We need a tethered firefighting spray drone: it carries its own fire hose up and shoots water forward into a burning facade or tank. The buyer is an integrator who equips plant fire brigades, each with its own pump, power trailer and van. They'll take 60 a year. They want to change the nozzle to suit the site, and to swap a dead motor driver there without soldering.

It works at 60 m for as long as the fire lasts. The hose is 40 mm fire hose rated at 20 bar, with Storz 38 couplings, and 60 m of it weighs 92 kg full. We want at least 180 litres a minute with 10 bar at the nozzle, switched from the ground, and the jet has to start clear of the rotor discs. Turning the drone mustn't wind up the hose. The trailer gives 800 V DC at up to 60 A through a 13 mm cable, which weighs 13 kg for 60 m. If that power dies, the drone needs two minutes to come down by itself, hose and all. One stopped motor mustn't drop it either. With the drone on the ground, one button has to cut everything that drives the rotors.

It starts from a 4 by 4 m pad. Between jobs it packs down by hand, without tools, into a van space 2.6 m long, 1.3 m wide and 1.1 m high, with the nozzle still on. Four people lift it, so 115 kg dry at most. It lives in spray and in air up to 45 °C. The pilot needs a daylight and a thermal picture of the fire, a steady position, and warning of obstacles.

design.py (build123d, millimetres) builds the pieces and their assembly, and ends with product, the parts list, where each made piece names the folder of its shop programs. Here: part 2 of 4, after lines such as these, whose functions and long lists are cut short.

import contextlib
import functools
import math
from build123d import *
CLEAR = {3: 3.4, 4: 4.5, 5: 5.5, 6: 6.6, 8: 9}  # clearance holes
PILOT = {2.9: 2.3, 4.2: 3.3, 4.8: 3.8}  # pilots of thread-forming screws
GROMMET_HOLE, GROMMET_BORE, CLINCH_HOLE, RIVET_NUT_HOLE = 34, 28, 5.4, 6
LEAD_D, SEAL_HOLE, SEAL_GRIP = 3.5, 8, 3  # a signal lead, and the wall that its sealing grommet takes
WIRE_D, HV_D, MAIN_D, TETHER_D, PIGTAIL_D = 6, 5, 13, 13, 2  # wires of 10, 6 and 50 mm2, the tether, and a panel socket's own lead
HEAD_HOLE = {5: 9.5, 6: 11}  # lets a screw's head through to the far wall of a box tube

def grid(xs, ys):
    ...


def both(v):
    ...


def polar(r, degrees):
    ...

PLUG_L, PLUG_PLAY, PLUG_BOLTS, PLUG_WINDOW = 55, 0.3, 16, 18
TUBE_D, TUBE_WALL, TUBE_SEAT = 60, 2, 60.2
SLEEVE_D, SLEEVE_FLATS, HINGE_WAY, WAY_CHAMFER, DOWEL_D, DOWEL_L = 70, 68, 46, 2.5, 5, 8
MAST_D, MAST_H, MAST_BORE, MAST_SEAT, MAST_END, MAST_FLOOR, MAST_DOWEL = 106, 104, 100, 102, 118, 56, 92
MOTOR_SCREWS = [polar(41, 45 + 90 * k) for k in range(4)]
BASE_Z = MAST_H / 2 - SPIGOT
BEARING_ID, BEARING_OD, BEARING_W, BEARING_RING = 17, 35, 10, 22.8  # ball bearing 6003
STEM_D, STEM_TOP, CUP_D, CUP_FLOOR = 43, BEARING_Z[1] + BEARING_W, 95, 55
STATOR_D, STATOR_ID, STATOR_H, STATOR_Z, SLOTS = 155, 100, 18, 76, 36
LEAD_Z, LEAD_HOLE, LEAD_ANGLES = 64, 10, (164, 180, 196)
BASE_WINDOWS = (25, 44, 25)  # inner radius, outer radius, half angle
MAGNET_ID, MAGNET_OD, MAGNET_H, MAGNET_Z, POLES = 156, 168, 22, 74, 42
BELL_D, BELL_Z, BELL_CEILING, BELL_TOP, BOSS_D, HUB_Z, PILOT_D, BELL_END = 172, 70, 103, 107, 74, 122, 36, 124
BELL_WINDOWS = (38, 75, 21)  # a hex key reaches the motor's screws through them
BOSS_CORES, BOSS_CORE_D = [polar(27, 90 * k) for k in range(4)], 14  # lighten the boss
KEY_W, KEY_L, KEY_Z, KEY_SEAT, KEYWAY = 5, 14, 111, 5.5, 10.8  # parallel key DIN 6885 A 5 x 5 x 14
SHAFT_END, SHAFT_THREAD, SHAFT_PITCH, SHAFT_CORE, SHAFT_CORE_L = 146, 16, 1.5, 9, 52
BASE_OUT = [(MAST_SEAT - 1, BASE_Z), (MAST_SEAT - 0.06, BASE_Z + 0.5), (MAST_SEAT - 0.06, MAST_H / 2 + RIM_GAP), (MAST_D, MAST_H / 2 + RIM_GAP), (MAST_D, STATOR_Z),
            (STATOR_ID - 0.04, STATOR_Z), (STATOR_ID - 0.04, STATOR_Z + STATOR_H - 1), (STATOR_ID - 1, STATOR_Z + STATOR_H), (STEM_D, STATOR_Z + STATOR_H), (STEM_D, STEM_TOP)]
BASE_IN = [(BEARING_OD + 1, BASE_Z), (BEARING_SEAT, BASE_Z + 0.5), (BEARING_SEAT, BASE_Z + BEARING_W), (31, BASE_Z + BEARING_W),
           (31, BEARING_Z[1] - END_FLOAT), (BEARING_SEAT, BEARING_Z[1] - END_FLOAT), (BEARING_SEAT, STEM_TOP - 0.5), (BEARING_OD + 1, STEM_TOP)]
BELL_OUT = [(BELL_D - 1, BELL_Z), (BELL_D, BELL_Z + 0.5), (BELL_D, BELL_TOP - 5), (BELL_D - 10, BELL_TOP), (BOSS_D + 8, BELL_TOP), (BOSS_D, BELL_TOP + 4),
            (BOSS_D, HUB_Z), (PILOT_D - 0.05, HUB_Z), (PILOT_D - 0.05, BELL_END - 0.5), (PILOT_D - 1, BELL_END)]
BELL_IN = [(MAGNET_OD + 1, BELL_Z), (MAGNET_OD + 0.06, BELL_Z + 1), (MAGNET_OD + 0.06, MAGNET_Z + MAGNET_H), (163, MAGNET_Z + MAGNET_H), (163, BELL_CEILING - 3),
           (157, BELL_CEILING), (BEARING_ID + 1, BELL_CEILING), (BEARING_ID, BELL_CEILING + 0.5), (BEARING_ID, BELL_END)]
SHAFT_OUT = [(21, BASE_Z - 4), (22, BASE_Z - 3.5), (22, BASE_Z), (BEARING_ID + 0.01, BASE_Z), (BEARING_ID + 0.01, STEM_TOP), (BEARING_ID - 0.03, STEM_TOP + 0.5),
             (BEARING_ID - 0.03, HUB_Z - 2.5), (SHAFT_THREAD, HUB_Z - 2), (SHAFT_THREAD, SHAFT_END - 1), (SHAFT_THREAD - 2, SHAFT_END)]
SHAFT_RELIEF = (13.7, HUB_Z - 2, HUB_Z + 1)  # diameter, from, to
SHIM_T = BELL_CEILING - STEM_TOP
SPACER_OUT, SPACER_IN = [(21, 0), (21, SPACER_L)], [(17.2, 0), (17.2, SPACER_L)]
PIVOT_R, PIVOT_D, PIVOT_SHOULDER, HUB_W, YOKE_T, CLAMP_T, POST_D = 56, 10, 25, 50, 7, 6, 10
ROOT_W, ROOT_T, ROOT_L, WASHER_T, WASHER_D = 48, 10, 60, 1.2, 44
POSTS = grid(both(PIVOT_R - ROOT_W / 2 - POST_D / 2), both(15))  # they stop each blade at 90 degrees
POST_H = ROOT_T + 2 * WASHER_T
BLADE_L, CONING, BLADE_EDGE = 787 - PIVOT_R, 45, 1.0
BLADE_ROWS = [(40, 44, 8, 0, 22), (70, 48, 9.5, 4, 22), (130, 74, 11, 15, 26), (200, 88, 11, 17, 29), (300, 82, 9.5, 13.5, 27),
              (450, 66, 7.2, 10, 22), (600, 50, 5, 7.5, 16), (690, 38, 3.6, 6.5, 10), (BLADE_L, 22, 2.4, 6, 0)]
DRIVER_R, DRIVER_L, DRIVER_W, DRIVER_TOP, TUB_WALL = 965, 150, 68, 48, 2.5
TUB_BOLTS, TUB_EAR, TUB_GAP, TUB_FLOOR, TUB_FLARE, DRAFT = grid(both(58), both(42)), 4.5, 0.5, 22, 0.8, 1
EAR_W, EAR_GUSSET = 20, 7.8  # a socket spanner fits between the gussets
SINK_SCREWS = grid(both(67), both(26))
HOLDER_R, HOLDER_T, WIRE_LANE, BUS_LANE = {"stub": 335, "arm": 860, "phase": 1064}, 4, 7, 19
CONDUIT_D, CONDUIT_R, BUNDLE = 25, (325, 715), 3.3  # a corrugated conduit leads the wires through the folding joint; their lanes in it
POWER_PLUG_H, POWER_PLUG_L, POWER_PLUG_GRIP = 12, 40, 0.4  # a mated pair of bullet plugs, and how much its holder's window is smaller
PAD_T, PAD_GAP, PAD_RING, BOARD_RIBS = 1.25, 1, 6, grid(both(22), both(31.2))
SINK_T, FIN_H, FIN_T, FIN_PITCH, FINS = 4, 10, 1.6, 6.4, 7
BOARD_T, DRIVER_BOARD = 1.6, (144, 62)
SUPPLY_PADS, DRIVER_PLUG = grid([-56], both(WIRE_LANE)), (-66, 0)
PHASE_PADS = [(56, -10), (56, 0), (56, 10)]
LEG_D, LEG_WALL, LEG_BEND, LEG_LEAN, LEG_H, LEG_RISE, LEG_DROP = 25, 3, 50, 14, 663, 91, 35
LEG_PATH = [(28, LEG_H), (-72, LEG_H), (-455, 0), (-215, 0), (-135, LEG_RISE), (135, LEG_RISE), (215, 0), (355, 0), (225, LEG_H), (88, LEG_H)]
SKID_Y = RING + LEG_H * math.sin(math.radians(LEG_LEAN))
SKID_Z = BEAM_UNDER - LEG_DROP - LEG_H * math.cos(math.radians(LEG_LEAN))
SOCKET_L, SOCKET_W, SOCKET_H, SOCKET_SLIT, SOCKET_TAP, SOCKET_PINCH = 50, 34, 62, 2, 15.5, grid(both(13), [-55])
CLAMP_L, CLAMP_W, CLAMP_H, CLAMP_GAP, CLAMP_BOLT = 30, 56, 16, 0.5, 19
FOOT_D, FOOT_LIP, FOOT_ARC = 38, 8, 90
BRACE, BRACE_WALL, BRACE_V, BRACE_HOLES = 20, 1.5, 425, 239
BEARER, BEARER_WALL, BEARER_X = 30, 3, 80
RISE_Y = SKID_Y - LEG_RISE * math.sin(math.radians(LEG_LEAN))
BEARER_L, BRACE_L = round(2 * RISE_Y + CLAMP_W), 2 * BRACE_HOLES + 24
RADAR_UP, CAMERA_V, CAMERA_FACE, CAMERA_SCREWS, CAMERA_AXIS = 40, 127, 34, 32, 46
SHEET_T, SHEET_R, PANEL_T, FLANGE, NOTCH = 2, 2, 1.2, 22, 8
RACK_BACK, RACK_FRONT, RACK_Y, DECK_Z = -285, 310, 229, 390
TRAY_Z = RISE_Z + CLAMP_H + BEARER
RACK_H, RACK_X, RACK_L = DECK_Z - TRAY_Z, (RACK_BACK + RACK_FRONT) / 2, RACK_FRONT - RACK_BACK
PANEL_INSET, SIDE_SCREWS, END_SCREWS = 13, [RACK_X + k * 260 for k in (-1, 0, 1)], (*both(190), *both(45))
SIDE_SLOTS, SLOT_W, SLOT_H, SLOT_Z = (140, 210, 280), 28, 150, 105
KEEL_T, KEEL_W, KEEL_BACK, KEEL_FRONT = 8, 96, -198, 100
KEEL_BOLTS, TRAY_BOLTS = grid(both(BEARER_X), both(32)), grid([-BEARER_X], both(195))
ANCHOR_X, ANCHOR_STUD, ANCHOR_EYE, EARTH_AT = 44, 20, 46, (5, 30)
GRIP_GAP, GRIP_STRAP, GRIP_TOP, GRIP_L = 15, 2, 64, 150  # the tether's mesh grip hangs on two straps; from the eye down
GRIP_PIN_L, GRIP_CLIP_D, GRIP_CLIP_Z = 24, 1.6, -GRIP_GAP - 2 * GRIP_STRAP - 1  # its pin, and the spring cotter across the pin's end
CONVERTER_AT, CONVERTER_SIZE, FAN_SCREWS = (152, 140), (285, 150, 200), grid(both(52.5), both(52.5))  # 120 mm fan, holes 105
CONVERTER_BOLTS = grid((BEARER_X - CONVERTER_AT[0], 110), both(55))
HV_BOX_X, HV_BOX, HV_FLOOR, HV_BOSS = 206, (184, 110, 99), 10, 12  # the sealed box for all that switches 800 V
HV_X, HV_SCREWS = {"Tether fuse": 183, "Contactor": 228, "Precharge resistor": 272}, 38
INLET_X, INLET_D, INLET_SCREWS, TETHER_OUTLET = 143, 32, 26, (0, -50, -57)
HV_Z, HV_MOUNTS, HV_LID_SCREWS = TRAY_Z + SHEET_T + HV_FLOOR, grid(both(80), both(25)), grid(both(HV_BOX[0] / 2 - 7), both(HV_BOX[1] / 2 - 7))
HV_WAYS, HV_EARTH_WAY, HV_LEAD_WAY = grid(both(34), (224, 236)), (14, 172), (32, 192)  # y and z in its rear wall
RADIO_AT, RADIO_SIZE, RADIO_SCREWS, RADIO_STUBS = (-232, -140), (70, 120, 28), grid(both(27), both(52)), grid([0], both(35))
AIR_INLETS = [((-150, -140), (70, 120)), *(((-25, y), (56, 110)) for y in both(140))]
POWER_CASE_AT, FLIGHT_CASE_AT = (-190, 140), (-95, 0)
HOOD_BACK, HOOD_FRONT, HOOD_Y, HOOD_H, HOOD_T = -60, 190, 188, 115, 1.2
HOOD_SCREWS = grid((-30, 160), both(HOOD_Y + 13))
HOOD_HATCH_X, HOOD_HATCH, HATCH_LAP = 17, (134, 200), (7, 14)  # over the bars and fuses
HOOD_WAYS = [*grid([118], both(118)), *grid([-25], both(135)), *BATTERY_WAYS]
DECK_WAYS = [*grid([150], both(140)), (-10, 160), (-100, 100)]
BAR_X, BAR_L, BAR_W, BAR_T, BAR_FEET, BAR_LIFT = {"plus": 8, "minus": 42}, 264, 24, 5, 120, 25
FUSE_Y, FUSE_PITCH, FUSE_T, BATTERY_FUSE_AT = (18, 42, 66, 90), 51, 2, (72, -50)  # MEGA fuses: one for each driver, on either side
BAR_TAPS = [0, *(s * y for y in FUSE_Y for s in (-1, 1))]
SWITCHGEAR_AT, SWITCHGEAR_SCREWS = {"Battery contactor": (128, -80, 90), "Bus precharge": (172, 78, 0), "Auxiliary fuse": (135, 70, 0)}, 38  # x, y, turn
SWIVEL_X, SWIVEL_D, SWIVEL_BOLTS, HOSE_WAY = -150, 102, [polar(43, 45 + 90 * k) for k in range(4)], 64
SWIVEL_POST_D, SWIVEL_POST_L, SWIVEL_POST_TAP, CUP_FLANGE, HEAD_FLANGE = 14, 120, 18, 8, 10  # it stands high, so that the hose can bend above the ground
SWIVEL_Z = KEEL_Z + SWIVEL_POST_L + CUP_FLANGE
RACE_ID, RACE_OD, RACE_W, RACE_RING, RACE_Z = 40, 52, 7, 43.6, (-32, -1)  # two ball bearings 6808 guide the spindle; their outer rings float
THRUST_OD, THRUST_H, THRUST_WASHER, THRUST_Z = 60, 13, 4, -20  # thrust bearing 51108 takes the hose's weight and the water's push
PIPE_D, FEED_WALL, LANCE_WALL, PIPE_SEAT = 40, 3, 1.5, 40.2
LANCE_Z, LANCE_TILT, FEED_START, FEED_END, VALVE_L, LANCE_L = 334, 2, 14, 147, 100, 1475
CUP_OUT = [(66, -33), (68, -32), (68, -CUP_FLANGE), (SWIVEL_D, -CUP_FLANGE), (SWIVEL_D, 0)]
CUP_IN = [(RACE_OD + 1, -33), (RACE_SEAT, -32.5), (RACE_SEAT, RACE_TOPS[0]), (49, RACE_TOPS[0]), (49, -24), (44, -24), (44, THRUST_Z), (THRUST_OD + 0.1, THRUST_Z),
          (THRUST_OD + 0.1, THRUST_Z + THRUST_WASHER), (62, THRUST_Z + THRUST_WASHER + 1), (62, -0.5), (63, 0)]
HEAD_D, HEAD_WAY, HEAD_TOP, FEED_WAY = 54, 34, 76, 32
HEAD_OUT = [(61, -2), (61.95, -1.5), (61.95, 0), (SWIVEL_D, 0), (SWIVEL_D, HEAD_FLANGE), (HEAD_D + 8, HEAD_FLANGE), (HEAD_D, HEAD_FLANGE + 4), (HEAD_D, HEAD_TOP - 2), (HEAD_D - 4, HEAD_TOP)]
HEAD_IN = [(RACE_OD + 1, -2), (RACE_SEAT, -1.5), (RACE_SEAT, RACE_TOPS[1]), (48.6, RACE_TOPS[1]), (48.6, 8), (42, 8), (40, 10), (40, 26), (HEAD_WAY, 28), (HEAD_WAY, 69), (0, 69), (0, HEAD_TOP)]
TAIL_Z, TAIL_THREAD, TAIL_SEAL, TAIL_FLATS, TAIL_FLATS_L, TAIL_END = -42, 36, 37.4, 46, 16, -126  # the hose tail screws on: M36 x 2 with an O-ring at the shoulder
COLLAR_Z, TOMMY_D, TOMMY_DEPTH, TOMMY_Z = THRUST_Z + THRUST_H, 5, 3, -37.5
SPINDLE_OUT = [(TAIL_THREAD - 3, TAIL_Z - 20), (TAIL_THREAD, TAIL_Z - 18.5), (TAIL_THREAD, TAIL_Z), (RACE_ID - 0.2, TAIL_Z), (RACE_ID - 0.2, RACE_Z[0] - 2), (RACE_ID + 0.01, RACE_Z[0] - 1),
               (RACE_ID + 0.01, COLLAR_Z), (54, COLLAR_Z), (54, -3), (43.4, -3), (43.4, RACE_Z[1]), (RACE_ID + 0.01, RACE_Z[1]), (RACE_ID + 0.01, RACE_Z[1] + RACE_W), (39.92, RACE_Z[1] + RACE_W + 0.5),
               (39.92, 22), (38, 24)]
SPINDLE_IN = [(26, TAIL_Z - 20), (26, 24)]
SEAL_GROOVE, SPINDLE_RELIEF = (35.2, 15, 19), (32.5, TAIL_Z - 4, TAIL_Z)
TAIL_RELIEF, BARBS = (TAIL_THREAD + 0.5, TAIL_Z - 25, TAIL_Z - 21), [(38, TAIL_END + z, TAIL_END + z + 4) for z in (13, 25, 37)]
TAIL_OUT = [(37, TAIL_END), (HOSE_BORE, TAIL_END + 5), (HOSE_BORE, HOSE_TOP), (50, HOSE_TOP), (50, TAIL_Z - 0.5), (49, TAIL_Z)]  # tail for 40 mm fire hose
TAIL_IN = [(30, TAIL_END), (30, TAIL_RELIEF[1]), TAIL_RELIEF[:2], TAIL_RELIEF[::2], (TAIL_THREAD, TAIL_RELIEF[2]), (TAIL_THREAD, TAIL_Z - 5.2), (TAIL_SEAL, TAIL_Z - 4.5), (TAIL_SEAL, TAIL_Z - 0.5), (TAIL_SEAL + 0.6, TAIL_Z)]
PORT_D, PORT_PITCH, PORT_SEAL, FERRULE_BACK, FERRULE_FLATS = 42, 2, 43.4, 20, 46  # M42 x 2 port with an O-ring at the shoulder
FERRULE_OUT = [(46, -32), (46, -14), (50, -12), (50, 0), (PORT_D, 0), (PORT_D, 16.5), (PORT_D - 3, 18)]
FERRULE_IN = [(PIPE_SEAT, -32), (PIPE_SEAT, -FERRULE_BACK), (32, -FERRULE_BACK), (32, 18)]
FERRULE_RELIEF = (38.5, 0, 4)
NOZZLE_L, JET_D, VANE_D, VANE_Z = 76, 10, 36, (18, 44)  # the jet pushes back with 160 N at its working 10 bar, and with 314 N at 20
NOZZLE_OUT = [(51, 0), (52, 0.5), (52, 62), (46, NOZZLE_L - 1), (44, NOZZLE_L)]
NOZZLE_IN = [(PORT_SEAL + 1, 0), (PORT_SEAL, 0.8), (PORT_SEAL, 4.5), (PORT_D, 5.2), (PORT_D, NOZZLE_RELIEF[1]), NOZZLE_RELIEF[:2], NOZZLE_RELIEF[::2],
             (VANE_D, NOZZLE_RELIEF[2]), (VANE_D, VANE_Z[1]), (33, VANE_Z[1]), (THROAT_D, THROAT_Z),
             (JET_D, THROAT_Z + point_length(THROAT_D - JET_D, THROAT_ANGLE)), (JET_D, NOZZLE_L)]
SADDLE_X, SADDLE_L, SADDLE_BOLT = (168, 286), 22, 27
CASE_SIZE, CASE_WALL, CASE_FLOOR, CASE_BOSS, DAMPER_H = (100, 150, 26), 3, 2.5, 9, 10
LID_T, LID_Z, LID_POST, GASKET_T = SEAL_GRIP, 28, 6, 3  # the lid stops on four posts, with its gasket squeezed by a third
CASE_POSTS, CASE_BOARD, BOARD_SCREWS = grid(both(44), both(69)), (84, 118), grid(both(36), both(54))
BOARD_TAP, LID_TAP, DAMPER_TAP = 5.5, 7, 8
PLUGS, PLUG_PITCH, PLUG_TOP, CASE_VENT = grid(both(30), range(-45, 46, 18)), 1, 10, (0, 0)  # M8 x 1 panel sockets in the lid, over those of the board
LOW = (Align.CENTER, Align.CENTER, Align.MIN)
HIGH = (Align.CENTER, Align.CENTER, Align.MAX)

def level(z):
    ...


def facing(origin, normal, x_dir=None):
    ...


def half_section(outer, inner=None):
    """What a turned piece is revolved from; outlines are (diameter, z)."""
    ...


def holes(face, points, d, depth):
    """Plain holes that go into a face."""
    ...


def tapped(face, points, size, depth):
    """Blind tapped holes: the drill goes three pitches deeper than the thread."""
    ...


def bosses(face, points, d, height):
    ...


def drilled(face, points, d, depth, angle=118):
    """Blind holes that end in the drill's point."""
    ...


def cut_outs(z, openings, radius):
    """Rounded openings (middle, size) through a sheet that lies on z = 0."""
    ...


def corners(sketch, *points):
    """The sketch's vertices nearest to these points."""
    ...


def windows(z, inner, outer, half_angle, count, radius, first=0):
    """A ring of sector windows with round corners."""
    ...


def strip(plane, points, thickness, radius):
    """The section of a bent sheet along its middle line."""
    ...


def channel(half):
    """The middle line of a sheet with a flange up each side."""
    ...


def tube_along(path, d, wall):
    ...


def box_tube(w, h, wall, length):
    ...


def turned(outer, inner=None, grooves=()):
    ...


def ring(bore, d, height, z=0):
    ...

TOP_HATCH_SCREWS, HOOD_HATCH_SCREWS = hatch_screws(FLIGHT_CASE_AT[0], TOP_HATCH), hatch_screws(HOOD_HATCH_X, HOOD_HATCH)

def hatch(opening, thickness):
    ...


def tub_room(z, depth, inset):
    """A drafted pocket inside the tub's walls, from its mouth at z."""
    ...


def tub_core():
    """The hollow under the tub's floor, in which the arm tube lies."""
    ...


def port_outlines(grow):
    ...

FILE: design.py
def make_driver_tub():
    """Two of these clamp the arm tube between them. A bead of silicone seals each collar in its port"""
    seat, (ear_x, ear_y) = DRIVER_TOP - BOARD_T, TUB_BOLTS[-1]
    with BuildPart() as room:
        add(tub_room(DRIVER_TOP, TUB_FLOOR - DRIVER_TOP, TUB_WALL - 0.3))
        Cylinder(TUBE_D / 2 + TUB_WALL, DRIVER_L, rotation=(0, 90, 0), mode=Mode.SUBTRACT)
    with BuildPart() as collars:
        extrude(port_outlines(-0.3), DRIVER_TOP)
        Cylinder(TUBE_D / 2 + 1, DRIVER_L, rotation=(0, 90, 0), mode=Mode.INTERSECT)
        Cylinder(TUBE_D / 2 - TUBE_WALL - 0.5, DRIVER_L, rotation=(0, 90, 0), mode=Mode.SUBTRACT)
    with BuildPart() as tub:
        add(tub_room(TUB_GAP, DRIVER_TOP - TUB_GAP, -TUB_FLARE))
        with BuildSketch(level(TUB_GAP)):
            with Locations(*grid(both(ear_x), [0])):
                RectangleRounded(EAR_W, 2 * ear_y + 14, 5)
        extrude(amount=TUB_EAR - TUB_GAP, taper=DRAFT)
        for x in [s * ear_x + e for s in (-1, 1) for e in both(EAR_GUSSET)]:  # gussets beside each bolt
            with BuildSketch(Plane.YZ.offset(x)):
                Polygon((-ear_y - 3, TUB_EAR - 0.1), (ear_y + 3, TUB_EAR - 0.1), (DRIVER_W / 2, TUB_EAR + 9), (-DRIVER_W / 2, TUB_EAR + 9), align=None)
            extrude(amount=0.8, both=True)
        add(room.part, mode=Mode.SUBTRACT)
        with Locations((0, 0, TUB_FLOOR)), Locations(*SINK_SCREWS):
            Cone(3.2, 2.9, seat - TUB_FLOOR, align=LOW)
        with BuildSketch(level(TUB_FLOOR)):  # ribs hold the board's edges up against the pad
            with Locations(*BOARD_RIBS):
                Rectangle(1.6, 3.2)
        extrude(amount=seat - TUB_FLOOR, taper=DRAFT / 2)
        add(tub_core(), mode=Mode.SUBTRACT)
        add(collars.part)
        extrude(port_outlines(-2), DRIVER_TOP, taper=-DRAFT, mode=Mode.SUBTRACT)
        holes(level(TUB_EAR), TUB_BOLTS, CLEAR[4], TUB_EAR)
        holes(level(seat), SINK_SCREWS, PILOT[2.9], 13)
    return tub.part


def flat_plate(size, radius, thickness, *pierced):
    """A rectangle with round corners and (points, diameter) holes."""
    with BuildPart() as plate:
        with BuildSketch():
            RectangleRounded(*size, radius)
        extrude(amount=thickness)
        for points, d in pierced:
            holes(level(thickness), points, d, thickness)
    return plate.part


def plug_face(pads, shrink=0):
    """The outline of a bullet plug with a pole in line with each of these pads."""
    with BuildSketch() as face:
        SlotOverall(2 * pads[-1][1] + POWER_PLUG_H - shrink, POWER_PLUG_H - shrink)
    return face.sketch


def bulkhead(leads=(), d=LEAD_D, pads=None):
    """A rubber disc that is glued into a carbon tube: holes for leads, and windows that grip the upper and the lower driver's plug."""
    with BuildPart() as disc:
        Cylinder(TUBE_D / 2 - TUBE_WALL - 0.05, HOLDER_T, align=LOW)
        for at in leads:
            holes(level(HOLDER_T), [at], d, HOLDER_T)
        for y in both(WIRE_LANE) if pads else ():
            extrude(Pos(0, y) * plug_face(pads, POWER_PLUG_GRIP), HOLDER_T, mode=Mode.SUBTRACT)
    return disc.part


def make_stub_cable_holder():
    """Grips the conduit, in whose end the wires are tied, and so takes the pull of the fold off the terminals in the body."""
    return bulkhead([(0, 0)], CONDUIT_D)


def make_cable_holder():
    """Shuts the drivers' room toward the hinge. A driver's leads draw their plugs out through the tube's ports when it is taken off."""
    return bulkhead([(BUS_LANE, 0)], pads=SUPPLY_PADS)


def make_phase_lead_holder():
    """Shuts the drivers' room toward the mast, which is open to the spray."""
    return bulkhead(pads=PHASE_PADS)


def make_power_plug(pads):
    """Both halves, mated and drawn as one piece"""
    with BuildPart() as plug:
        extrude(plug_face(pads), POWER_PLUG_L / 2, both=True)
        holes(level(POWER_PLUG_L / 2), [(y, 0) for _, y in pads], WIRE_D, POWER_PLUG_L)
    return plug.part


def make_driver_board():
    return flat_plate(DRIVER_BOARD, 3, BOARD_T, (SINK_SCREWS, 3.2))


def make_thermal_pad():
    """Leads the board's heat into the sink and seals the tub's rim. Four rings stop the sink when the pad is squeezed by a fifth."""
    return flat_plate((DRIVER_L, DRIVER_W), 6, PAD_T, (SINK_SCREWS, PAD_RING + 0.2))


def sink_outline():
    fins = [(k - (FINS - 1) / 2) * FIN_PITCH for k in reversed(range(FINS))]
    teeth = [(y + e * FIN_T / 2, SINK_T + h) for y in fins for e, h in ((1, 0), (1, FIN_H), (-1, FIN_H), (-1, 0))]
    return [(-DRIVER_W / 2, 0), (DRIVER_W / 2, 0), (DRIVER_W / 2, SINK_T), *teeth, (-DRIVER_W / 2, SINK_T)]


def make_heat_sink():
    with BuildPart() as sink:
        with BuildSketch(Plane.YZ):
            Polygon(*sink_outline(), align=None)
        extrude(amount=DRIVER_L / 2, both=True)
        holes(level(SINK_T), SINK_SCREWS, CLEAR[3], SINK_T)
    return sink.part


# ---------------------------------------------------------------- motor
def make_motor_base():
    with BuildPart() as base:
        add(turned(BASE_OUT, BASE_IN))
        add(ring(STEM_D, CUP_D, STEM_TOP, CUP_FLOOR), mode=Mode.SUBTRACT)
        extrude(windows(BASE_Z, *BASE_WINDOWS, 4, 5.5), CUP_FLOOR - BASE_Z, mode=Mode.SUBTRACT)
        holes(level(CUP_FLOOR), MOTOR_SCREWS, CLEAR[5], CUP_FLOOR - BASE_Z)
        for angle in LEAD_ANGLES:
            holes(facing((*polar(MAST_D / 2, angle), LEAD_Z), (*polar(1, angle), 0)), [(0, 0)], LEAD_HOLE, 9)
    return base.part


def make_motor_bell():
    with BuildPart() as bell:
        add(turned(BELL_OUT, BELL_IN))
        extrude(windows(BELL_CEILING, *BELL_WINDOWS, 6, 6.5, first=30), HUB_Z - BELL_CEILING, mode=Mode.SUBTRACT)
        holes(level(HUB_Z), POSTS, 5, HUB_Z - BELL_CEILING)
        holes(level(HUB_Z), BOSS_CORES, BOSS_CORE_D, HUB_Z - BELL_CEILING)
        with Locations((KEYWAY / 2, 0, BELL_CEILING)):
            Box(KEYWAY, KEY_W, BELL_END - BELL_CEILING, align=LOW, mode=Mode.SUBTRACT)
    return bell.part


def key_shape():
    with BuildSketch(facing((KEY_SEAT, 0, KEY_Z), (1, 0, 0), (0, 0, 1))) as shape:
        SlotOverall(KEY_L, KEY_W)
    return shape.sketch


def make_motor_shaft():
    with BuildPart() as shaft:
        add(turned(SHAFT_OUT, grooves=[SHAFT_RELIEF]))
        drilled(facing((0, 0, SHAFT_OUT[0][1]), (0, 0, -1)), [(0, 0)], SHAFT_CORE, SHAFT_CORE_L, 140)
        extrude(key_shape(), KEY_W, mode=Mode.SUBTRACT)
    return shaft.part


def make_key():
    with BuildPart() as key:
        extrude(key_shape(), KEY_W)
    return key.part


def make_bearing_spacer():
    return turned(SPACER_OUT, SPACER_IN)


def make_shim():
    return ring(BEARING_ID + 0.3, BEARING_RING - 0.2, SHIM_T)


def make_stator():
    """Bought wound: 36 coils on a laminated stack."""
    with BuildPart() as stator:
        add(ring(STATOR_ID, 114, STATOR_H, STATOR_Z))
        add(ring(150, STATOR_D, STATOR_H, STATOR_Z))
        with Locations((0, 0, STATOR_Z + STATOR_H / 2)), PolarLocations(66, SLOTS):
            Box(19, 8.4, STATOR_H + 9)
        with Locations((-63, 0, LEAD_Z - 4)):
            Box(8, 46, STATOR_Z - LEAD_Z + 1, align=LOW)  # lead outlet
    return stator.part


def make_magnet_ring():
    """Bought bonded: 42 magnets in a steel ring."""
    with BuildPart() as magnets:
        add(ring(MAGNET_ID, MAGNET_OD, MAGNET_H, MAGNET_Z))
        with Locations((0, 0, MAGNET_Z)), PolarLocations(MAGNET_ID / 2, POLES):
            Box(5, 2, MAGNET_H, align=LOW, mode=Mode.SUBTRACT)
    return magnets.part


# ---------------------------------------------------------------- propeller
def hub_plate(thickness, eye):
    with BuildPart() as plate:
        with BuildSketch():
            SlotCenterToCenter(2 * PIVOT_R, HUB_W)
        extrude(amount=thickness)
        holes(level(thickness), [(0, 0)], eye, thickness)
        holes(level(thickness), grid(both(PIVOT_R), [0]), PIVOT_D, thickness)
    return plate.part


def make_hub_yoke():
    with BuildPart() as yoke:
        add(hub_plate(YOKE_T, PILOT_D))
        bosses(level(YOKE_T), POSTS, POST_D, POST_H)
        holes(level(YOKE_T + POST_H), POSTS, CLEAR[5], YOKE_T + POST_H)
    return yoke.part


def make_hub_plate():
    with BuildPart() as plate:
        add(hub_plate(CLAMP_T, 30))
        holes(level(CLAMP_T), POSTS, CLEAR[5], CLAMP_T)
    return plate.part


def make_blade_washer():
    return ring(PIVOT_D + 0.3, WASHER_D, WASHER_T)


def blade_stations(count=24):
    """Evenly spaced sections on a smooth curve through the rows: x, leading edge, chord direction, chord, thickness."""
    curves = [Edge.make_spline([Vector(row[0], row[k]) for row in BLADE_ROWS], parameters=[row[0] for row in BLADE_ROWS]) for k in range(1, 5)]
    for n in range(count):
        x = BLADE_ROWS[0][0] + (BLADE_L - BLADE_ROWS[0][0]) * n / (count - 1)
        chord, thickness, pitch, ahead = (curve.geom_adaptor().Value(x).Y() for curve in curves)
        rise = CONING * (max(x - ROOT_L, 0) / (BLADE_L - ROOT_L)) ** 1.5
        back = -Vector(polar(1, pitch))
        yield x, Vector(0, rise) - back * ahead, back, chord, thickness


def aerofoil(nose, back, chord, thickness):
    """Points from the upper trailing edge round the nose to the lower one."""
    up, points = Vector(back.Y, -back.X), []
    for k in range(-8, 9):
        s = 1 - math.cos(k * math.pi / 16)
        form = 10 * (0.2969 * math.sqrt(s) - 0.126 * s - 0.3516 * s**2 + 0.2843 * s**3 - 0.1036 * s**4)  # NACA four-digit thickness
        share = 0.5 + (0.25 if k < 0 else -0.25) * min(4 * s, 1) * min(chord / 80, 1) ** 3
        points.append(nose + back * chord * s + up * (form * (thickness - 0.3 * BLADE_EDGE) * share + s * BLADE_EDGE / 2) * (1 if k < 0 else -1))
    return points


@functools.cache
def make_blade_ccw():
    """Bought: a carbon shell on a foam core, with a solid root. Its first flutter lies above 3800 rpm."""
    with BuildPart() as blade:
        for x, *section in blade_stations():
            points = aerofoil(*section)
            with BuildSketch(Plane.YZ.offset(x)):
                with BuildLine():
                    Spline(*points)
                    Line(points[-1], points[0])
                make_face()
        loft()
        with BuildSketch():
            Polygon((0, -ROOT_W / 2), (ROOT_L - 14, -ROOT_W / 2), (ROOT_L, -8), (ROOT_L, 12), (ROOT_L - 14, ROOT_W / 2), (0, ROOT_W / 2), align=None)
            Circle(ROOT_W / 2)
        extrude(amount=ROOT_T / 2, both=True, taper=2)
        holes(level(ROOT_T / 2), [(0, 0)], PIVOT_D + 0.2, ROOT_T)
    return blade.part


def make_blade_cw():
    with BuildPart() as blade:
        add(mirror(make_blade_ccw(), Plane.XZ, mode=Mode.PRIVATE))
    return blade.part


# ---------------------------------------------------------------- legs
def make_leg_frame():
    with BuildLine() as path:
        FilletPolyline(*LEG_PATH, radius=LEG_BEND)
    return tube_along(path.wire(), LEG_D, LEG_WALL)


def socket_blank():
    with BuildPart() as blank:
        with BuildSketch(Plane.YZ) as section:
            Rectangle(SOCKET_W, SOCKET_H, align=(Align.CENTER, Align.MAX))
            chamfer(section.vertices().group_by(Axis.Y)[0], 2)
            with Locations((0, -LEG_DROP)):
                Circle(LEG_D / 2, mode=Mode.SUBTRACT)
        extrude(amount=SOCKET_L / 2, both=True)
    return blank.part


def make_leg_socket():
    """Hangs under a side beam (z = 0) and pinches a leg's end."""
    with BuildPart() as socket:
        add(socket_blank())
        with Locations((0, 0, -LEG_DROP)):
            Box(SOCKET_L, SOCKET_SLIT, SOCKET_H, align=HIGH, mode=Mode.SUBTRACT)
        tapped(Plane.XY, grid(both(PLUG_BOLTS), [0]), 6, SOCKET_TAP)
        side = Plane.XZ.offset(SOCKET_W / 2)
        holes(side, SOCKET_PINCH, 5, SOCKET_W)
        holes(side, SOCKET_PINCH, CLEAR[5], SOCKET_W / 2)
    return socket.part


def make_tube_clamp():
    """Half a clamp for the leg tube, which lies along x."""
    with BuildPart() as clamp:
        with BuildSketch(Plane.YZ):
            with Locations((0, CLAMP_GAP)):
                Rectangle(CLAMP_W, CLAMP_H - CLAMP_GAP, align=(Align.CENTER, Align.MIN))
            Circle(LEG_D / 2, mode=Mode.SUBTRACT)
        extrude(amount=CLAMP_L / 2, both=True)
        holes(level(CLAMP_H), grid([0], both(CLAMP_BOLT)), CLEAR[5], CLAMP_H)
    return clamp.part


def foot_section(d):
    """A U that opens toward the centre of the skid's bend."""
    with BuildSketch(Plane.XZ) as section:
        with Locations((LEG_BEND, 0)):
            Circle(d / 2)
            Rectangle(d, d, align=(Align.MAX, Align.CENTER))
        Rectangle(2 * (LEG_BEND - FOOT_LIP), 2 * d, mode=Mode.SUBTRACT)
    return section.sketch.rotate(Axis.Z, -FOOT_ARC / 2)


def make_foot():
    """A bumper on the outside of a skid's corner."""
    with BuildPart() as foot:
        revolve(foot_section(FOOT_D), Axis.Z, FOOT_ARC)
        revolve(foot_section(LEG_D + 0.1), Axis.Z, FOOT_ARC, mode=Mode.SUBTRACT)
    return foot.part


def make_leg_brace():
    with BuildPart() as brace:
        add(box_tube(BRACE, BRACE, BRACE_WALL, BRACE_L))
        holes(level(BRACE / 2), grid(both(BRACE_HOLES), [0]), CLEAR[5], BRACE)
        holes(level(BRACE / 2), grid(both(BRACE_HOLES), [0]), HEAD_HOLE[5], BRACE / 2)
    return brace.part


BEARER_CLAMPS = [s * RISE_Y + e for s in (-1, 1) for e in both(CLAMP_BOLT)]
BEARER_BOLTS = sorted({*both(KEEL_BOLTS[-1][1]), *both(TRAY_BOLTS[-1][1]), *[s * (CONVERTER_AT[1] + y) for _, y in CONVERTER_BOLTS for s in (-1, 1)]})


def make_bearer():
    with BuildPart() as bearer:
        add(box_tube(BEARER, BEARER, BEARER_WALL, BEARER_L))
        holes(level(BEARER / 2), grid(BEARER_CLAMPS, [0]), CLEAR[5], BEARER)
        holes(level(BEARER / 2), grid(BEARER_BOLTS, [0]), CLEAR[6], BEARER)
        holes(level(BEARER / 2), grid(BEARER_CLAMPS, [0]), HEAD_HOLE[5], BEARER / 2)
        holes(Plane.XY, grid(BEARER_BOLTS, [0]), HEAD_HOLE[6], BEARER / 2)
    return bearer.part


def leg_plane(side):
    """The plane of the left (1) or right (-1) leg frame."""
    return Pos(0, side * SKID_Y, SKID_Z) * Rot(90 + side * LEG_LEAN, 0, 0)


def on_leg(side, run, v):
    """The point at height v of the leg's straight run of that number, and the run's upward direction."""
    a, b = sorted((Vector(p) for p in LEG_PATH[run:run + 2]), key=lambda p: p.Y)
    low, high = ((leg_plane(side) * Pos(p)).position for p in (a, b))
    return low + (high - low) * ((v - a.Y) / (b.Y - a.Y)), (high - low).normalized()


def leg_seat(side, run, v):
    """Where a clamp sits on the rear (run 1) or front (run 7) leg: x up the tube, z square to y and away from the rack."""
    point, up = on_leg(side, run, v)
    return facing(point, Vector(0, 1 if run == 7 else -1, 0).cross(up), up)


def make_camera_bracket():
    """Half a clamp that turns the leg's slant into an upright face."""
    seat = leg_seat(1, 7, CAMERA_V)
    seat = facing((0, 0, 0), seat.z_dir, seat.x_dir)
    with BuildPart() as bracket:
        with BuildSketch(seat.offset(CLAMP_GAP)):
            Rectangle(CLAMP_L, CLAMP_W)
        extrude(amount=21)
        with BuildSketch(Plane.YZ.offset(CAMERA_FACE)):
            RectangleRounded(40, 2 * CAMERA_SCREWS + 14, 8)
        extrude(amount=-12)
        with BuildSketch(Plane.YZ.offset(CAMERA_FACE - 12)):
            RectangleRounded(26, 20, 4)
        extrude(amount=-6)
        with Locations(seat):
            Cylinder(LEG_D / 2, 2 * CLAMP_L, rotation=(0, 90, 0), mode=Mode.SUBTRACT)
        holes(seat.offset(18), grid([0], both(CLAMP_BOLT)), PILOT[4.8], 18)
        holes(Plane.YZ.offset(CAMERA_FACE), grid([0], both(CAMERA_SCREWS)), PILOT[4.2], 12)
    return bracket.part


# ---------------------------------------------------------------- belly rack
def pan():
    """A sheet with four upturned flanges, with holes for clinch nuts."""
    t = SHEET_T
    with BuildPart() as sheet:
        for plane, half, reach in ((facing((RACK_X, 0, 0), (0, -1, 0), (1, 0, 0)), RACK_L / 2, RACK_Y), (Plane.YZ.offset(RACK_X), RACK_Y, RACK_L / 2)):
            extrude(strip(plane, channel(half), t, SHEET_R), reach - NOTCH, both=True)
        for at, out in pan_screws():
            holes(facing(at, out), [(0, 0)], CLINCH_HOLE, t)
    return sheet.part


def pan_screws():
    return [*[((x, s * RACK_Y, PANEL_INSET), (0, s, 0)) for x in SIDE_SCREWS for s in (-1, 1)],
            *[((x, y, PANEL_INSET), (s, 0, 0)) for x, s in ((RACK_BACK, -1), (RACK_FRONT, 1)) for y in END_SCREWS]]


CONVERTER_FEET = [(CONVERTER_AT[0] + x, s * (CONVERTER_AT[1] + y)) for x, y in CONVERTER_BOLTS for s in (-1, 1)]
HV_FEET = grid(HV_X.values(), both(HV_SCREWS)) + grid([INLET_X], both(INLET_SCREWS))
HV_BOX_FEET = [(HV_BOX_X + x, y) for x, y in HV_MOUNTS]
RADIO_FEET = [(RADIO_AT[0] + x, RADIO_AT[1] + y) for x, y in RADIO_SCREWS]
SWIVEL_FEET = [(SWIVEL_X + x, y) for x, y in SWIVEL_BOLTS]
INSULATORS = [*grid(BAR_X.values(), both(BAR_FEET)), *grid([BAR_X["plus"] - FUSE_PITCH], BAR_TAPS[1:]), *((BATTERY_FUSE_AT[0], BATTERY_FUSE_AT[1] + e) for e in both(FUSE_PITCH / 2))]
SWITCHGEAR_FEET = [(x + dx, y + dy) for x, y, turn in SWITCHGEAR_AT.values() for dx, dy in (polar(e, turn + 90) for e in both(SWITCHGEAR_SCREWS))]


def make_rack_tray():
    with BuildPart() as tray:
        add(pan())
        floor = level(SHEET_T)
        holes(floor, [*KEEL_BOLTS, *TRAY_BOLTS, *CONVERTER_FEET, *SWIVEL_FEET, EARTH_AT], CLEAR[6], SHEET_T)
        holes(floor, [*((POWER_CASE_AT[0] + x, POWER_CASE_AT[1] + y) for x, y in CASE_POSTS), *HV_BOX_FEET, *RADIO_FEET], CLEAR[4], SHEET_T)
        holes(floor, [(RADIO_AT[0] + x, RADIO_AT[1] + y) for x, y in RADIO_STUBS], 16, SHEET_T)
        holes(floor, [(SWIVEL_X, 0)], HOSE_WAY + 2, SHEET_T)
        holes(floor, [(INLET_X, 0)], INLET_D + 8, SHEET_T)
        holes(floor, [(ANCHOR_X, 0)], 34, SHEET_T)
        cut_outs(SHEET_T, [*AIR_INLETS, *(((172, y), (140, 110)) for y in both(CONVERTER_AT[1]))], 16)  # air inlets and drains, and under the converters
    return tray.part


def make_rack_deck():
    """Lies flanges down, so that its y is the aircraft's -y."""
    turn = lambda points: [(x, -y) for x, y in points]
    with BuildPart() as deck:
        add(pan())
        floor = level(SHEET_T)
        holes(floor, turn(DECK_WAYS), GROMMET_HOLE, SHEET_T)
        holes(floor, turn(INSULATORS), CLEAR[6], SHEET_T)
        holes(floor, grid(SADDLE_X, both(SADDLE_BOLT)), CLEAR[5], SHEET_T)
        holes(floor, turn(HOOD_SCREWS + SWITCHGEAR_FEET), CLINCH_HOLE, SHEET_T)
        holes(Plane.YZ.offset(RACK_FRONT), [(0, DECK_Z - lance_height(RACK_FRONT))], PIPE_D + 10, SHEET_T)
    return deck.part


def panel(length, screws, openings):
    """Stands on its lower edge, y up; openings are (x, y, width, height)."""
    with BuildPart() as sheet:
        with BuildSketch():
            with Locations((0, RACK_H / 2)):
                RectangleRounded(length, RACK_H - 4, 5)
            for x, y, w, h in openings:
                with Locations((x, y)):
                    RectangleRounded(w, h, min(w, h) / 2 - 1, mode=Mode.SUBTRACT)
        extrude(amount=PANEL_T)
        holes(level(PANEL_T), grid(screws, (PANEL_INSET, RACK_H - PANEL_INSET)), CLEAR[4], PANEL_T)
    return sheet.part


def make_side_panel():
    slots = [(x - RACK_X, SLOT_Z, SLOT_W, SLOT_H) for x in SIDE_SLOTS]
    return panel(RACK_L, [x - RACK_X for x in SIDE_SCREWS], [*slots, (-141 - RACK_X, 84, 38, 64)])


def make_front_panel():
    lance = lance_height(RACK_FRONT) - TRAY_Z
    slots = [(s * y, SLOT_Z, SLOT_W, SLOT_H) for y in (100, 170) for s in (-1, 1)]
    return panel(2 * RACK_Y, END_SCREWS, [*slots, (0, 62, 44, 60), (0, lance, 56, 56)])


def make_rear_panel():
    return panel(2 * RACK_Y, END_SCREWS, [(y, SLOT_Z + 15, 44, SLOT_H) for y in range(-175, 176, 70)])


def make_hood():
    """Covers the bus bars; stands on the deck."""
    t, top = HOOD_T, HOOD_H - HOOD_T / 2
    x0, x1, y = HOOD_BACK + t / 2, HOOD_FRONT - t / 2, HOOD_Y - t / 2
    half = [(y, top), (y, t / 2), (HOOD_Y + 22, t / 2)]
    with BuildPart() as hood:
        extrude(strip(Plane.XZ, [(x0, 1), (x0, top), (x1, top), (x1, 1)], t, SHEET_R), HOOD_Y - 6, both=True)
        extrude(strip(Plane.YZ.offset(HOOD_BACK + 6), [*[(-y, z) for y, z in reversed(half)], *half], t, SHEET_R), HOOD_FRONT - HOOD_BACK - 12, dir=(1, 0, 0))
        holes(level(HOOD_H), HOOD_WAYS, GROMMET_HOLE, t)
        holes(level(HOOD_H), HOOD_HATCH_SCREWS, CLINCH_HOLE, t)
        holes(level(t), HOOD_SCREWS, CLEAR[4], t)
        cut_outs(HOOD_H, [((HOOD_HATCH_X, 0), HOOD_HATCH)], 8)
    return hood.part


def make_hood_hatch():
    return hatch(HOOD_HATCH, HOOD_T)


def make_keel():
    """Spreads the pull of hose and tether over both bearers."""
    with BuildPart() as keel:
        with BuildSketch():
            with Locations(((KEEL_BACK + KEEL_FRONT) / 2, 0)):
                RectangleRounded(KEEL_FRONT - KEEL_BACK, KEEL_W, 14)
        extrude(amount=KEEL_T)
        top = level(KEEL_T)
        holes(top, [(SWIVEL_X, 0)], HOSE_WAY, KEEL_T)
        holes(top, [*SWIVEL_FEET, *KEEL_BOLTS, EARTH_AT], CLEAR[6], KEEL_T)
        holes(top, [(ANCHOR_X, 0)], CLEAR[8], KEEL_T)
        cut_outs(KEEL_T, [((-18, 0), (76, 40))], 12)
    return keel.part


def make_bus_bar():
    return flat_plate((BAR_W, BAR_L), 4, BAR_T, (grid([0], (*both(BAR_FEET), *BAR_TAPS)), CLEAR[6]))


# ---------------------------------------------------------------- electronics cases
def case_room(z, wall):
    """The outline inside a case's walls and corner blocks."""
    x, y, corner = CASE_SIZE[0] / 2, CASE_SIZE[1] / 2, wall + 8
    with BuildSketch(level(z)) as room:
        Rectangle(2 * (x - wall), 2 * (y - wall))
        with Locations(*grid(both(x), both(y))):
            RectangleRounded(2 * corner, 2 * corner, 4, mode=Mode.SUBTRACT)
        fillet(corners(room, *grid(both(x - wall), both(y - corner)), *grid(both(x - corner), both(y - wall))), 3.5)
    return room.sketch

def make_electronics_case():
    w, l, h = CASE_SIZE
    with BuildPart() as case:
        with BuildSketch():
            RectangleRounded(w, l, 6)
        extrude(amount=h)
        extrude(case_room(CASE_FLOOR, CASE_WALL), h, mode=Mode.SUBTRACT)
        bosses(level(h), CASE_POSTS, LID_POST, LID_Z - h)
        bosses(level(CASE_FLOOR), BOARD_SCREWS, 7, CASE_BOSS - CASE_FLOOR)
        tapped(level(CASE_BOSS), BOARD_SCREWS, 3, BOARD_TAP)
        tapped(level(LID_Z), CASE_POSTS, 3, LID_TAP)
        tapped(facing((0, 0, 0), (0, 0, -1), (1, 0, 0)), CASE_POSTS, 4, DAMPER_TAP)
    return case.part


def make_case_lid():
    """The panel sockets screw into it from below."""
    return flat_plate(CASE_SIZE[:2], 6, LID_T, (CASE_POSTS, CLEAR[3]), ([*PLUGS, CASE_VENT], SEAL_HOLE))


def make_case_gasket():
    """A frame of closed-cell foam that also rings each screw."""
    with BuildPart() as gasket:
        add(flat_plate(CASE_SIZE[:2], 6, GASKET_T, (CASE_POSTS, LID_POST)))
        extrude(case_room(0, CASE_WALL + 2), GASKET_T, mode=Mode.SUBTRACT)
    return gasket.part


def make_flight_board():
    return flat_plate(CASE_BOARD, 3, BOARD_T, (BOARD_SCREWS, 3.2))


def make_power_board():
    return flat_plate(CASE_BOARD, 3, BOARD_T, (BOARD_SCREWS, 3.2))


# ---------------------------------------------------------------- water way
def make_swivel_post():
    with BuildPart() as post:
        Cylinder(SWIVEL_POST_D / 2, SWIVEL_POST_L, align=LOW)
        for end in (level(SWIVEL_POST_L), facing((0, 0, 0), (0, 0, -1))):
            tapped(end, [(0, 0)], 6, SWIVEL_POST_TAP)
    return post.part


def make_swivel_cup():
    with BuildPart() as cup:
        add(turned(CUP_OUT, CUP_IN))
        holes(Plane.XY, SWIVEL_BOLTS, CLEAR[6], CUP_FLANGE)
    return cup.part


FEED_SEAT = facing((0, 0, LANCE_Z - SWIVEL_Z), Vector(1, 0, 0).rotate(Axis.Y, -LANCE_TILT)).offset(FEED_START)


def make_swivel_head():
    """Turns the water into the lance's line."""
    with BuildPart() as head:
        add(turned(HEAD_OUT, HEAD_IN))
        holes(level(HEAD_FLANGE), SWIVEL_BOLTS, CLEAR[6], HEAD_FLANGE)
        holes(FEED_SEAT.offset(HEAD_D / 2), [(0, 0)], PIPE_SEAT, HEAD_D / 2)
        holes(FEED_SEAT, [(0, 0)], FEED_WAY, FEED_START)
    return head.part


def make_swivel_spindle():
    with BuildPart() as spindle:
        add(turned(SPINDLE_OUT, SPINDLE_IN, [SEAL_GROOVE, SPINDLE_RELIEF]))
        for side in (1, -1):  # a hook spanner holds it while the tail is screwed on
            drilled(facing((side * RACE_ID / 2, 0, TOMMY_Z), (side, 0, 0)), [(0, 0)], TOMMY_D, TOMMY_DEPTH)
    return spindle.part


def make_hose_tail():
    with BuildPart() as tail:
        add(turned(TAIL_OUT, TAIL_IN, BARBS))
        with Locations(*[(0, y, TAIL_Z) for y in both(TAIL_FLATS / 2 + 5)]):
            Box(50, 10, TAIL_FLATS_L, align=HIGH, mode=Mode.SUBTRACT)  # spanner flats
    return tail.part


def make_feed_pipe():
    return ring(PIPE_D - 2 * FEED_WALL, PIPE_D, FEED_END - FEED_START)


def make_ferrule():
    with BuildPart() as ferrule:
        add(turned(FERRULE_OUT, FERRULE_IN, [FERRULE_RELIEF]))
        with Locations(*[(0, y, -14) for y in both(FERRULE_FLATS / 2 + 5)]):
            Box(50, 10, 11, align=LOW, mode=Mode.SUBTRACT)  # spanner flats
    return ferrule.part


def make_lance():
    return ring(PIPE_D - 2 * LANCE_WALL, PIPE_D, LANCE_L)


def make_nozzle():
    return turned(NOZZLE_OUT, NOZZLE_IN)


def make_flow_straightener():
    z0, z1 = VANE_Z
    with BuildPart() as vanes:
        add(ring(33, VANE_D - 0.4, z1 - z0, z0))
        with Locations((0, 0, z0)), PolarLocations(0, 3, angular_range=180):
            Box(34, 1.2, z1 - z0, align=LOW)
    return vanes.part


def lance_height(x):
    return LANCE_Z + (x - SWIVEL_X) * math.tan(math.radians(LANCE_TILT))


def saddle_block(x, z0, z1, axis):
    """A block across the lance at x, bored for it at the height axis."""
    with BuildPart() as block:
        with BuildSketch(level(z0)):
            with Locations((x, 0)):
                RectangleRounded(SADDLE_L, 2 * SADDLE_BOLT + 14, 5)
        extrude(amount=z1 - z0)
        with Locations((x, 0, axis)):
            Cylinder(PIPE_D / 2, 2 * SADDLE_L, rotation=(0, 90 - LANCE_TILT, 0), mode=Mode.SUBTRACT)
        holes(level(z1), grid([x], both(SADDLE_BOLT)), CLEAR[5], z1 - z0)
    return block.part


def make_lance_saddle():
    """Hangs under the deck (z = 0)."""
    with BuildPart() as saddle:
        for x in SADDLE_X:
            axis = lance_height(x) - DECK_Z + SHEET_T
            add(saddle_block(x, axis + 1, 0, axis))
        with Locations((sum(SADDLE_X) / 2, 0, 0)):
            Box(SADDLE_X[1] - SADDLE_X[0] - SADDLE_L + 2, 30, 5, align=HIGH)
    return saddle.part


def make_saddle_cap():
    return saddle_block(0, -26, -1, 0)


# ---------------------------------------------------------------- standard parts
def screw(kind, d, length):
    """ISO4762 cap, ISO7380 button or TAPPING pan head; the head bears on z = 0."""
    head, high = {"ISO4762": ({3: 5.5, 4: 7, 5: 8.5, 6: 10}.get(d), d), "ISO7380": ({3: 5.7, 4: 7.6, 6: 10.5}.get(d), 0.55 * d), "TAPPING": (1.9 * d, 0.83 * d)}[kind]
    crown = {"ISO4762": [(head, 0.9 * high), (0.9 * head, high)], "ISO7380": [(head, 0.15 * high), (0.8 * head, 0.65 * high), (0.5 * head, high)], "TAPPING": [(head, 0.6 * high), (0.66 * head, high)]}[kind]
    tip = [(0.2 * d, -length), (d, 0.8 * d - length)] if kind == "TAPPING" else [(0.76 * d, -length), (d, 0.12 * d - length)]
    with BuildPart() as part:
        revolve(half_section([*tip, (d, 0), (head, 0), *crown]), Axis.Z)
        with BuildSketch(level(high)):
            RegularPolygon(d * (0.42 if kind == "ISO4762" else 0.3), 6, major_radius=False)
        extrude(amount=-0.55 * high, mode=Mode.SUBTRACT)
    return part.part


def nut(d, flats, height, collar=0):
    with BuildPart() as part:
        with BuildSketch():
            RegularPolygon(flats / 2, 6, major_radius=False)
        extrude(amount=height)
        if collar:
            bosses(level(height), [(0, 0)], 0.92 * flats, collar)
        holes(level(height + collar), [(0, 0)], d, height + collar)
    return part.part


def make_race(outer):
    play = 0.05 * outer
    track = [(d + 2 * play, z) for d, z in ((RACE_RING, 0), (RACE_RING, 2 - play), (48, 2 - play), (48, RACE_W - 2 + play), (RACE_RING, RACE_W - 2 + play), (RACE_RING, RACE_W))]
    seat = [(d, z) for d in [RACE_OD if outer else RACE_ID] for z in (0, RACE_W)]
    return turned(seat, track) if outer else turned(track, seat)


def make_thrust_race(turning):
    if not turning:
        return ring(RACE_ID + 2, THRUST_OD, THRUST_WASHER)
    under, balls = THRUST_H - THRUST_WASHER, THRUST_WASHER + 0.05
    return turned([(56, balls), (56, under), (THRUST_OD, under), (THRUST_OD, THRUST_H)], [(44, balls), (44, under), (RACE_ID, under), (RACE_ID, THRUST_H)])


def make_o_ring(bore, cord):
    with BuildPart() as part:
        Torus((bore + cord) / 2, cord / 2)
    return part.part


def shoulder_screw(length, d=10):
    """ISO 7379: 10 across with 13 of M8 thread, or 8 across with 11 of M6."""
    end, size, head, high = -length - d - 3, d - 2, {8: 13, 10: 16}[d], {8: 5.5, 10: 7}[d]
    with BuildPart() as part:
        add(turned([(size - 1.2, end), (size, end + 0.6), (size, -length), (d - 0.03, -length), (d - 0.03, 0), (head, 0), (head, high - 0.7), (head - 1.4, high)]))
        with BuildSketch(level(high)):
            RegularPolygon(d / 4, 6, major_radius=False)
        extrude(amount=3 - high, mode=Mode.SUBTRACT)
    return part.part


def make_grooved_pin():
    """Its ridges stand 0.03 over the hole's size."""
    return turned([(DOWEL_D - 0.6, -DOWEL_L), (DOWEL_D + 0.03, 1 - DOWEL_L), (DOWEL_D + 0.03, 0), (8.8, 0), (7.6, 1.7), (5, 2.8), (2, 3.2)])


def make_clinch_nut():
    return turned([(CLINCH_HOLE, -0.9), (CLINCH_HOLE, 0), (7.9, 0), (7.9, 2)], [(4, -0.9), (4, 2)])


def make_rivet_nut():
    return turned([(RIVET_NUT_HOLE, -10), (RIVET_NUT_HOLE, 0), (RIVET_NUT_HOLE + 1, 0), (RIVET_NUT_HOLE + 1, 0.5)], [(4, -10), (4, 0.5)])


def thumb_screw(d, length):
    """DIN 464"""
    return turned([(0.8 * d, -length), (d, 0.1 * d - length), (d, 0), (2 * d, 0), (2 * d, 2 * d - 2), (4 * d, 2 * d - 2), (4 * d, 2.5 * d)])


def make_panel_socket():
    """An O-ring in its flange seals under the lid"""
    return turned([(11, -4), (11, 0), (SEAL_HOLE, 0), (SEAL_HOLE, PLUG_TOP)])


def snap_plug(bore=0):
    """A rubber vent or, with a bore, sealing grommet; it snaps into a wall from above."""
    outline = [(SEAL_HOLE - 1, -2.5), (SEAL_HOLE + 1.4, 0), (SEAL_HOLE, 0), (SEAL_HOLE, SEAL_GRIP), (SEAL_HOLE + 3, SEAL_GRIP), (SEAL_HOLE + 2, SEAL_GRIP + 1.5)]
    return turned(outline, [(bore, outline[0][1]), (bore, outline[-1][1])])


def make_grommet(hole, bore, t, lip):
    """In a sheet from z = 0 to t."""
    return turned([(hole + lip, -2), (hole + 2 * lip, 0), (hole, 0), (hole, t), (hole + 2 * lip, t), (hole + lip, t + 2)], [(bore, -2), (bore, t + 2)])


def make_damper():
    with BuildPart() as damper:
        add(turned([(11, 0), (11, 2), (9, DAMPER_H / 2), (11, DAMPER_H - 2), (11, DAMPER_H), (4, DAMPER_H), (4, DAMPER_H + 6)]))
        holes(level(5), [(0, 0)], 4, 5)
    return damper.part


def make_insulator(height):
    with BuildPart() as insulator:
        add(turned([(6, -10), (6, 0), (20, 0), (20, 5), (16, 7), (16, height - 7), (20, height - 5), (20, height)]))
        holes(level(height), [(0, 0)], 6, 12)
    return insulator.part


# ---------------------------------------------------------------- bought units
def block(size, radius, z=0, at=(0, 0)):
    with BuildPart() as part:
        with BuildSketch(level(z)):
            with Locations(at):
                RectangleRounded(*size[:2], radius)
        extrude(amount=size[2])
    return part.part


def footed(size, radius, feet, foot=3):
    """A housing on a foot with two holes along y."""
    with BuildPart() as unit:
        add(block(size, radius))
        add(block((16, 2 * feet + 12, foot), 5))
        holes(level(foot), grid([0], both(feet)), CLEAR[4], foot)
    return unit.part


def contactor(height, studs):
    with BuildPart() as unit:
        add(footed((56, 56, height), 14, HV_SCREWS))
        bosses(level(height), studs, 12, 10)
    return unit.part


def make_hv_box():
    """Bought with its inserts, and drilled. Its ribbed floor is drawn solid"""
    l, w, h = HV_BOX
    feet = [(x - HV_BOX_X, y) for x, y in HV_FEET]
    with BuildPart() as box:
        add(block(HV_BOX, 7))
        add(block((l - 2 * SEAL_GRIP, w - 2 * SEAL_GRIP, h), 4, HV_FLOOR), mode=Mode.SUBTRACT)
        bosses(Plane.XY, HV_LID_SCREWS, HV_BOSS, h)
        holes(level(h), HV_LID_SCREWS, 4, 10)
        holes(level(HV_FLOOR), feet, 4, 8)
        holes(level(8), HV_MOUNTS, 4, 8)
        holes(level(HV_FLOOR), [(INLET_X - HV_BOX_X, 0)], INLET_D + 0.5, HV_FLOOR)
        holes(Plane.YZ.offset(SEAL_GRIP - l / 2), [(y, z + HV_FLOOR - HV_Z) for y, z in (*HV_WAYS, HV_EARTH_WAY, HV_LEAD_WAY)], SEAL_HOLE, SEAL_GRIP)
    return box.part


def make_hv_lid():
    """Its foamed-in gasket is left out"""
    return flat_plate(HV_BOX[:2], 7, SEAL_GRIP, (HV_LID_SCREWS, CLEAR[4]))


def make_radio():
    """Its two stub antennas look down through the tray."""
    with BuildPart() as radio:
        add(block(RADIO_SIZE, 5))
        bosses(level(-36), RADIO_STUBS, 12, 36)
        holes(level(8), RADIO_SCREWS, 4, 8)
    return radio.part


def make_fuse_holder():
    return footed((26, 62, 40), 4, HV_SCREWS)


def make_resistor():
    return footed((22, 60, 18), 3, HV_SCREWS)


def make_auxiliary_fuse():
    return footed((18, 44, 18), 3, SWITCHGEAR_SCREWS)


def make_mega_fuse():
    with BuildPart() as fuse:
        add(flat_plate((FUSE_PITCH + 17, 16), 3, FUSE_T, (grid(both(FUSE_PITCH / 2), [0]), CLEAR[6])))
        add(block((24, 19, 11), 2, -4))
    return fuse.part


def make_converter():
    l, w, h = CONVERTER_SIZE
    with BuildPart() as unit:
        add(block(CONVERTER_SIZE, 5))
        with Locations((8, 0, h / 2)), Locations(*[(0, y, z) for y in both(w / 2) for z in range(-70, 71, 14)]):
            Box(l - 40, 24, 8, mode=Mode.SUBTRACT)  # fins
        with Locations(*[(0, y, h / 2) for y in range(-36, 37, 12)]):
            Box(l, 7, 84, mode=Mode.SUBTRACT)  # air channels
        add(block((40, 40, 8), 4, h, (DECK_WAYS[0][0] - CONVERTER_AT[0], 0)))  # terminals
        holes(level(14), CONVERTER_BOLTS, 6, 14)
        holes(facing((-l / 2, 0, h / 2), (-1, 0, 0), (0, 1, 0)), FAN_SCREWS, 4, 10)
    return unit.part


def make_fan():
    with BuildPart() as fan:
        add(flat_plate((120, 120), 6, 38, ([(0, 0)], 114), (FAN_SCREWS, CLEAR[4])))
        bosses(Plane.XY, [(0, 0)], 44, 38)
        with Locations((0, 0, 36)), PolarLocations(0, 2):
            Box(116, 4, 2, align=LOW)
        for d in (60, 80, 100):
            add(ring(d - 2, d + 2, 2, 36))  # finger guard
        with Locations((0, 0, 17)), PolarLocations(37, 7):
            Box(34, 30, 1.5, rotation=(40, 0, 0))
    return fan.part


def make_inlet():
    with BuildPart() as inlet:
        add(footed((40, 40, 26), 12, INLET_SCREWS))
        add(ring(26, INLET_D, 24, -24))
    return inlet.part


def make_tether_plug():
    """Angled: its cable leaves to the right."""
    with BuildPart() as plug:
        add(turned([(24, -72), (30, -69), (30, -42), (38, -42), (38, -24), (26, -24), (26, -2)]))
        with Locations((0, 0, TETHER_OUTLET[2])):
            Cone(13, 8, -TETHER_OUTLET[1], rotation=(90, 0, 0), align=LOW)
    return plug.part


def make_load_cell():
    """With a rod end, through whose ball and two spacers the cable grip's pin goes."""
    with BuildPart() as cell:
        add(turned([(9, -40), (9, -28), (30, -28), (30, 0), (8, 0), (8, ANCHOR_STUD)]))
        with Locations((0, 0, -ANCHOR_EYE)):
            for d, width in ((20, 9), (11, GRIP_GAP)):
                Cylinder(d / 2, width, rotation=(0, 90, 0))
            Cylinder(3.05, GRIP_GAP, rotation=(0, 90, 0), mode=Mode.SUBTRACT)
    return cell.part


def make_cable_grip():
    """A braided sleeve on two straps; the tether comes in between them. Their eyes are at z = 0."""
    outside = GRIP_GAP + 2 * GRIP_STRAP
    with BuildPart() as grip:
        add(turned([(TETHER_D + 2, -GRIP_TOP - GRIP_L), (TETHER_D + 2, -GRIP_TOP - 20), (outside, -GRIP_TOP - 14), (outside, -GRIP_TOP)], [(TETHER_D, -GRIP_TOP - GRIP_L), (TETHER_D, -GRIP_TOP)]))
        for x in (GRIP_GAP / 2, -outside / 2):
            with BuildSketch(Plane.YZ.offset(x)):
                Circle(8)
                Rectangle(8, GRIP_TOP + 10, align=(Align.CENTER, Align.MAX))
                Circle(CLEAR[6] / 2, mode=Mode.SUBTRACT)
            extrude(amount=GRIP_STRAP)
    return grip.part


def make_grip_pin():
    with BuildPart() as pin:
        add(turned([(5, -GRIP_PIN_L), (5.97, 0.5 - GRIP_PIN_L), (5.97, 0), (10, 0), (10, 2)]))
        holes(Plane.XZ.offset(3), [(0, GRIP_CLIP_Z)], GRIP_CLIP_D, 6)
    return pin.part


def make_grip_clip():
    """A spring cotter, drawn without the wave that snaps round the pin."""
    with BuildLine() as line:
        FilletPolyline((0, 6), (0, -16), (4.2, -16), (4.2, 4), radius=2)
    path = line.wire()
    with BuildPart() as clip:
        with BuildSketch(facing(path @ 0, path % 0)):
            Circle(GRIP_CLIP_D / 2)
        sweep(path=path)
    return clip.part
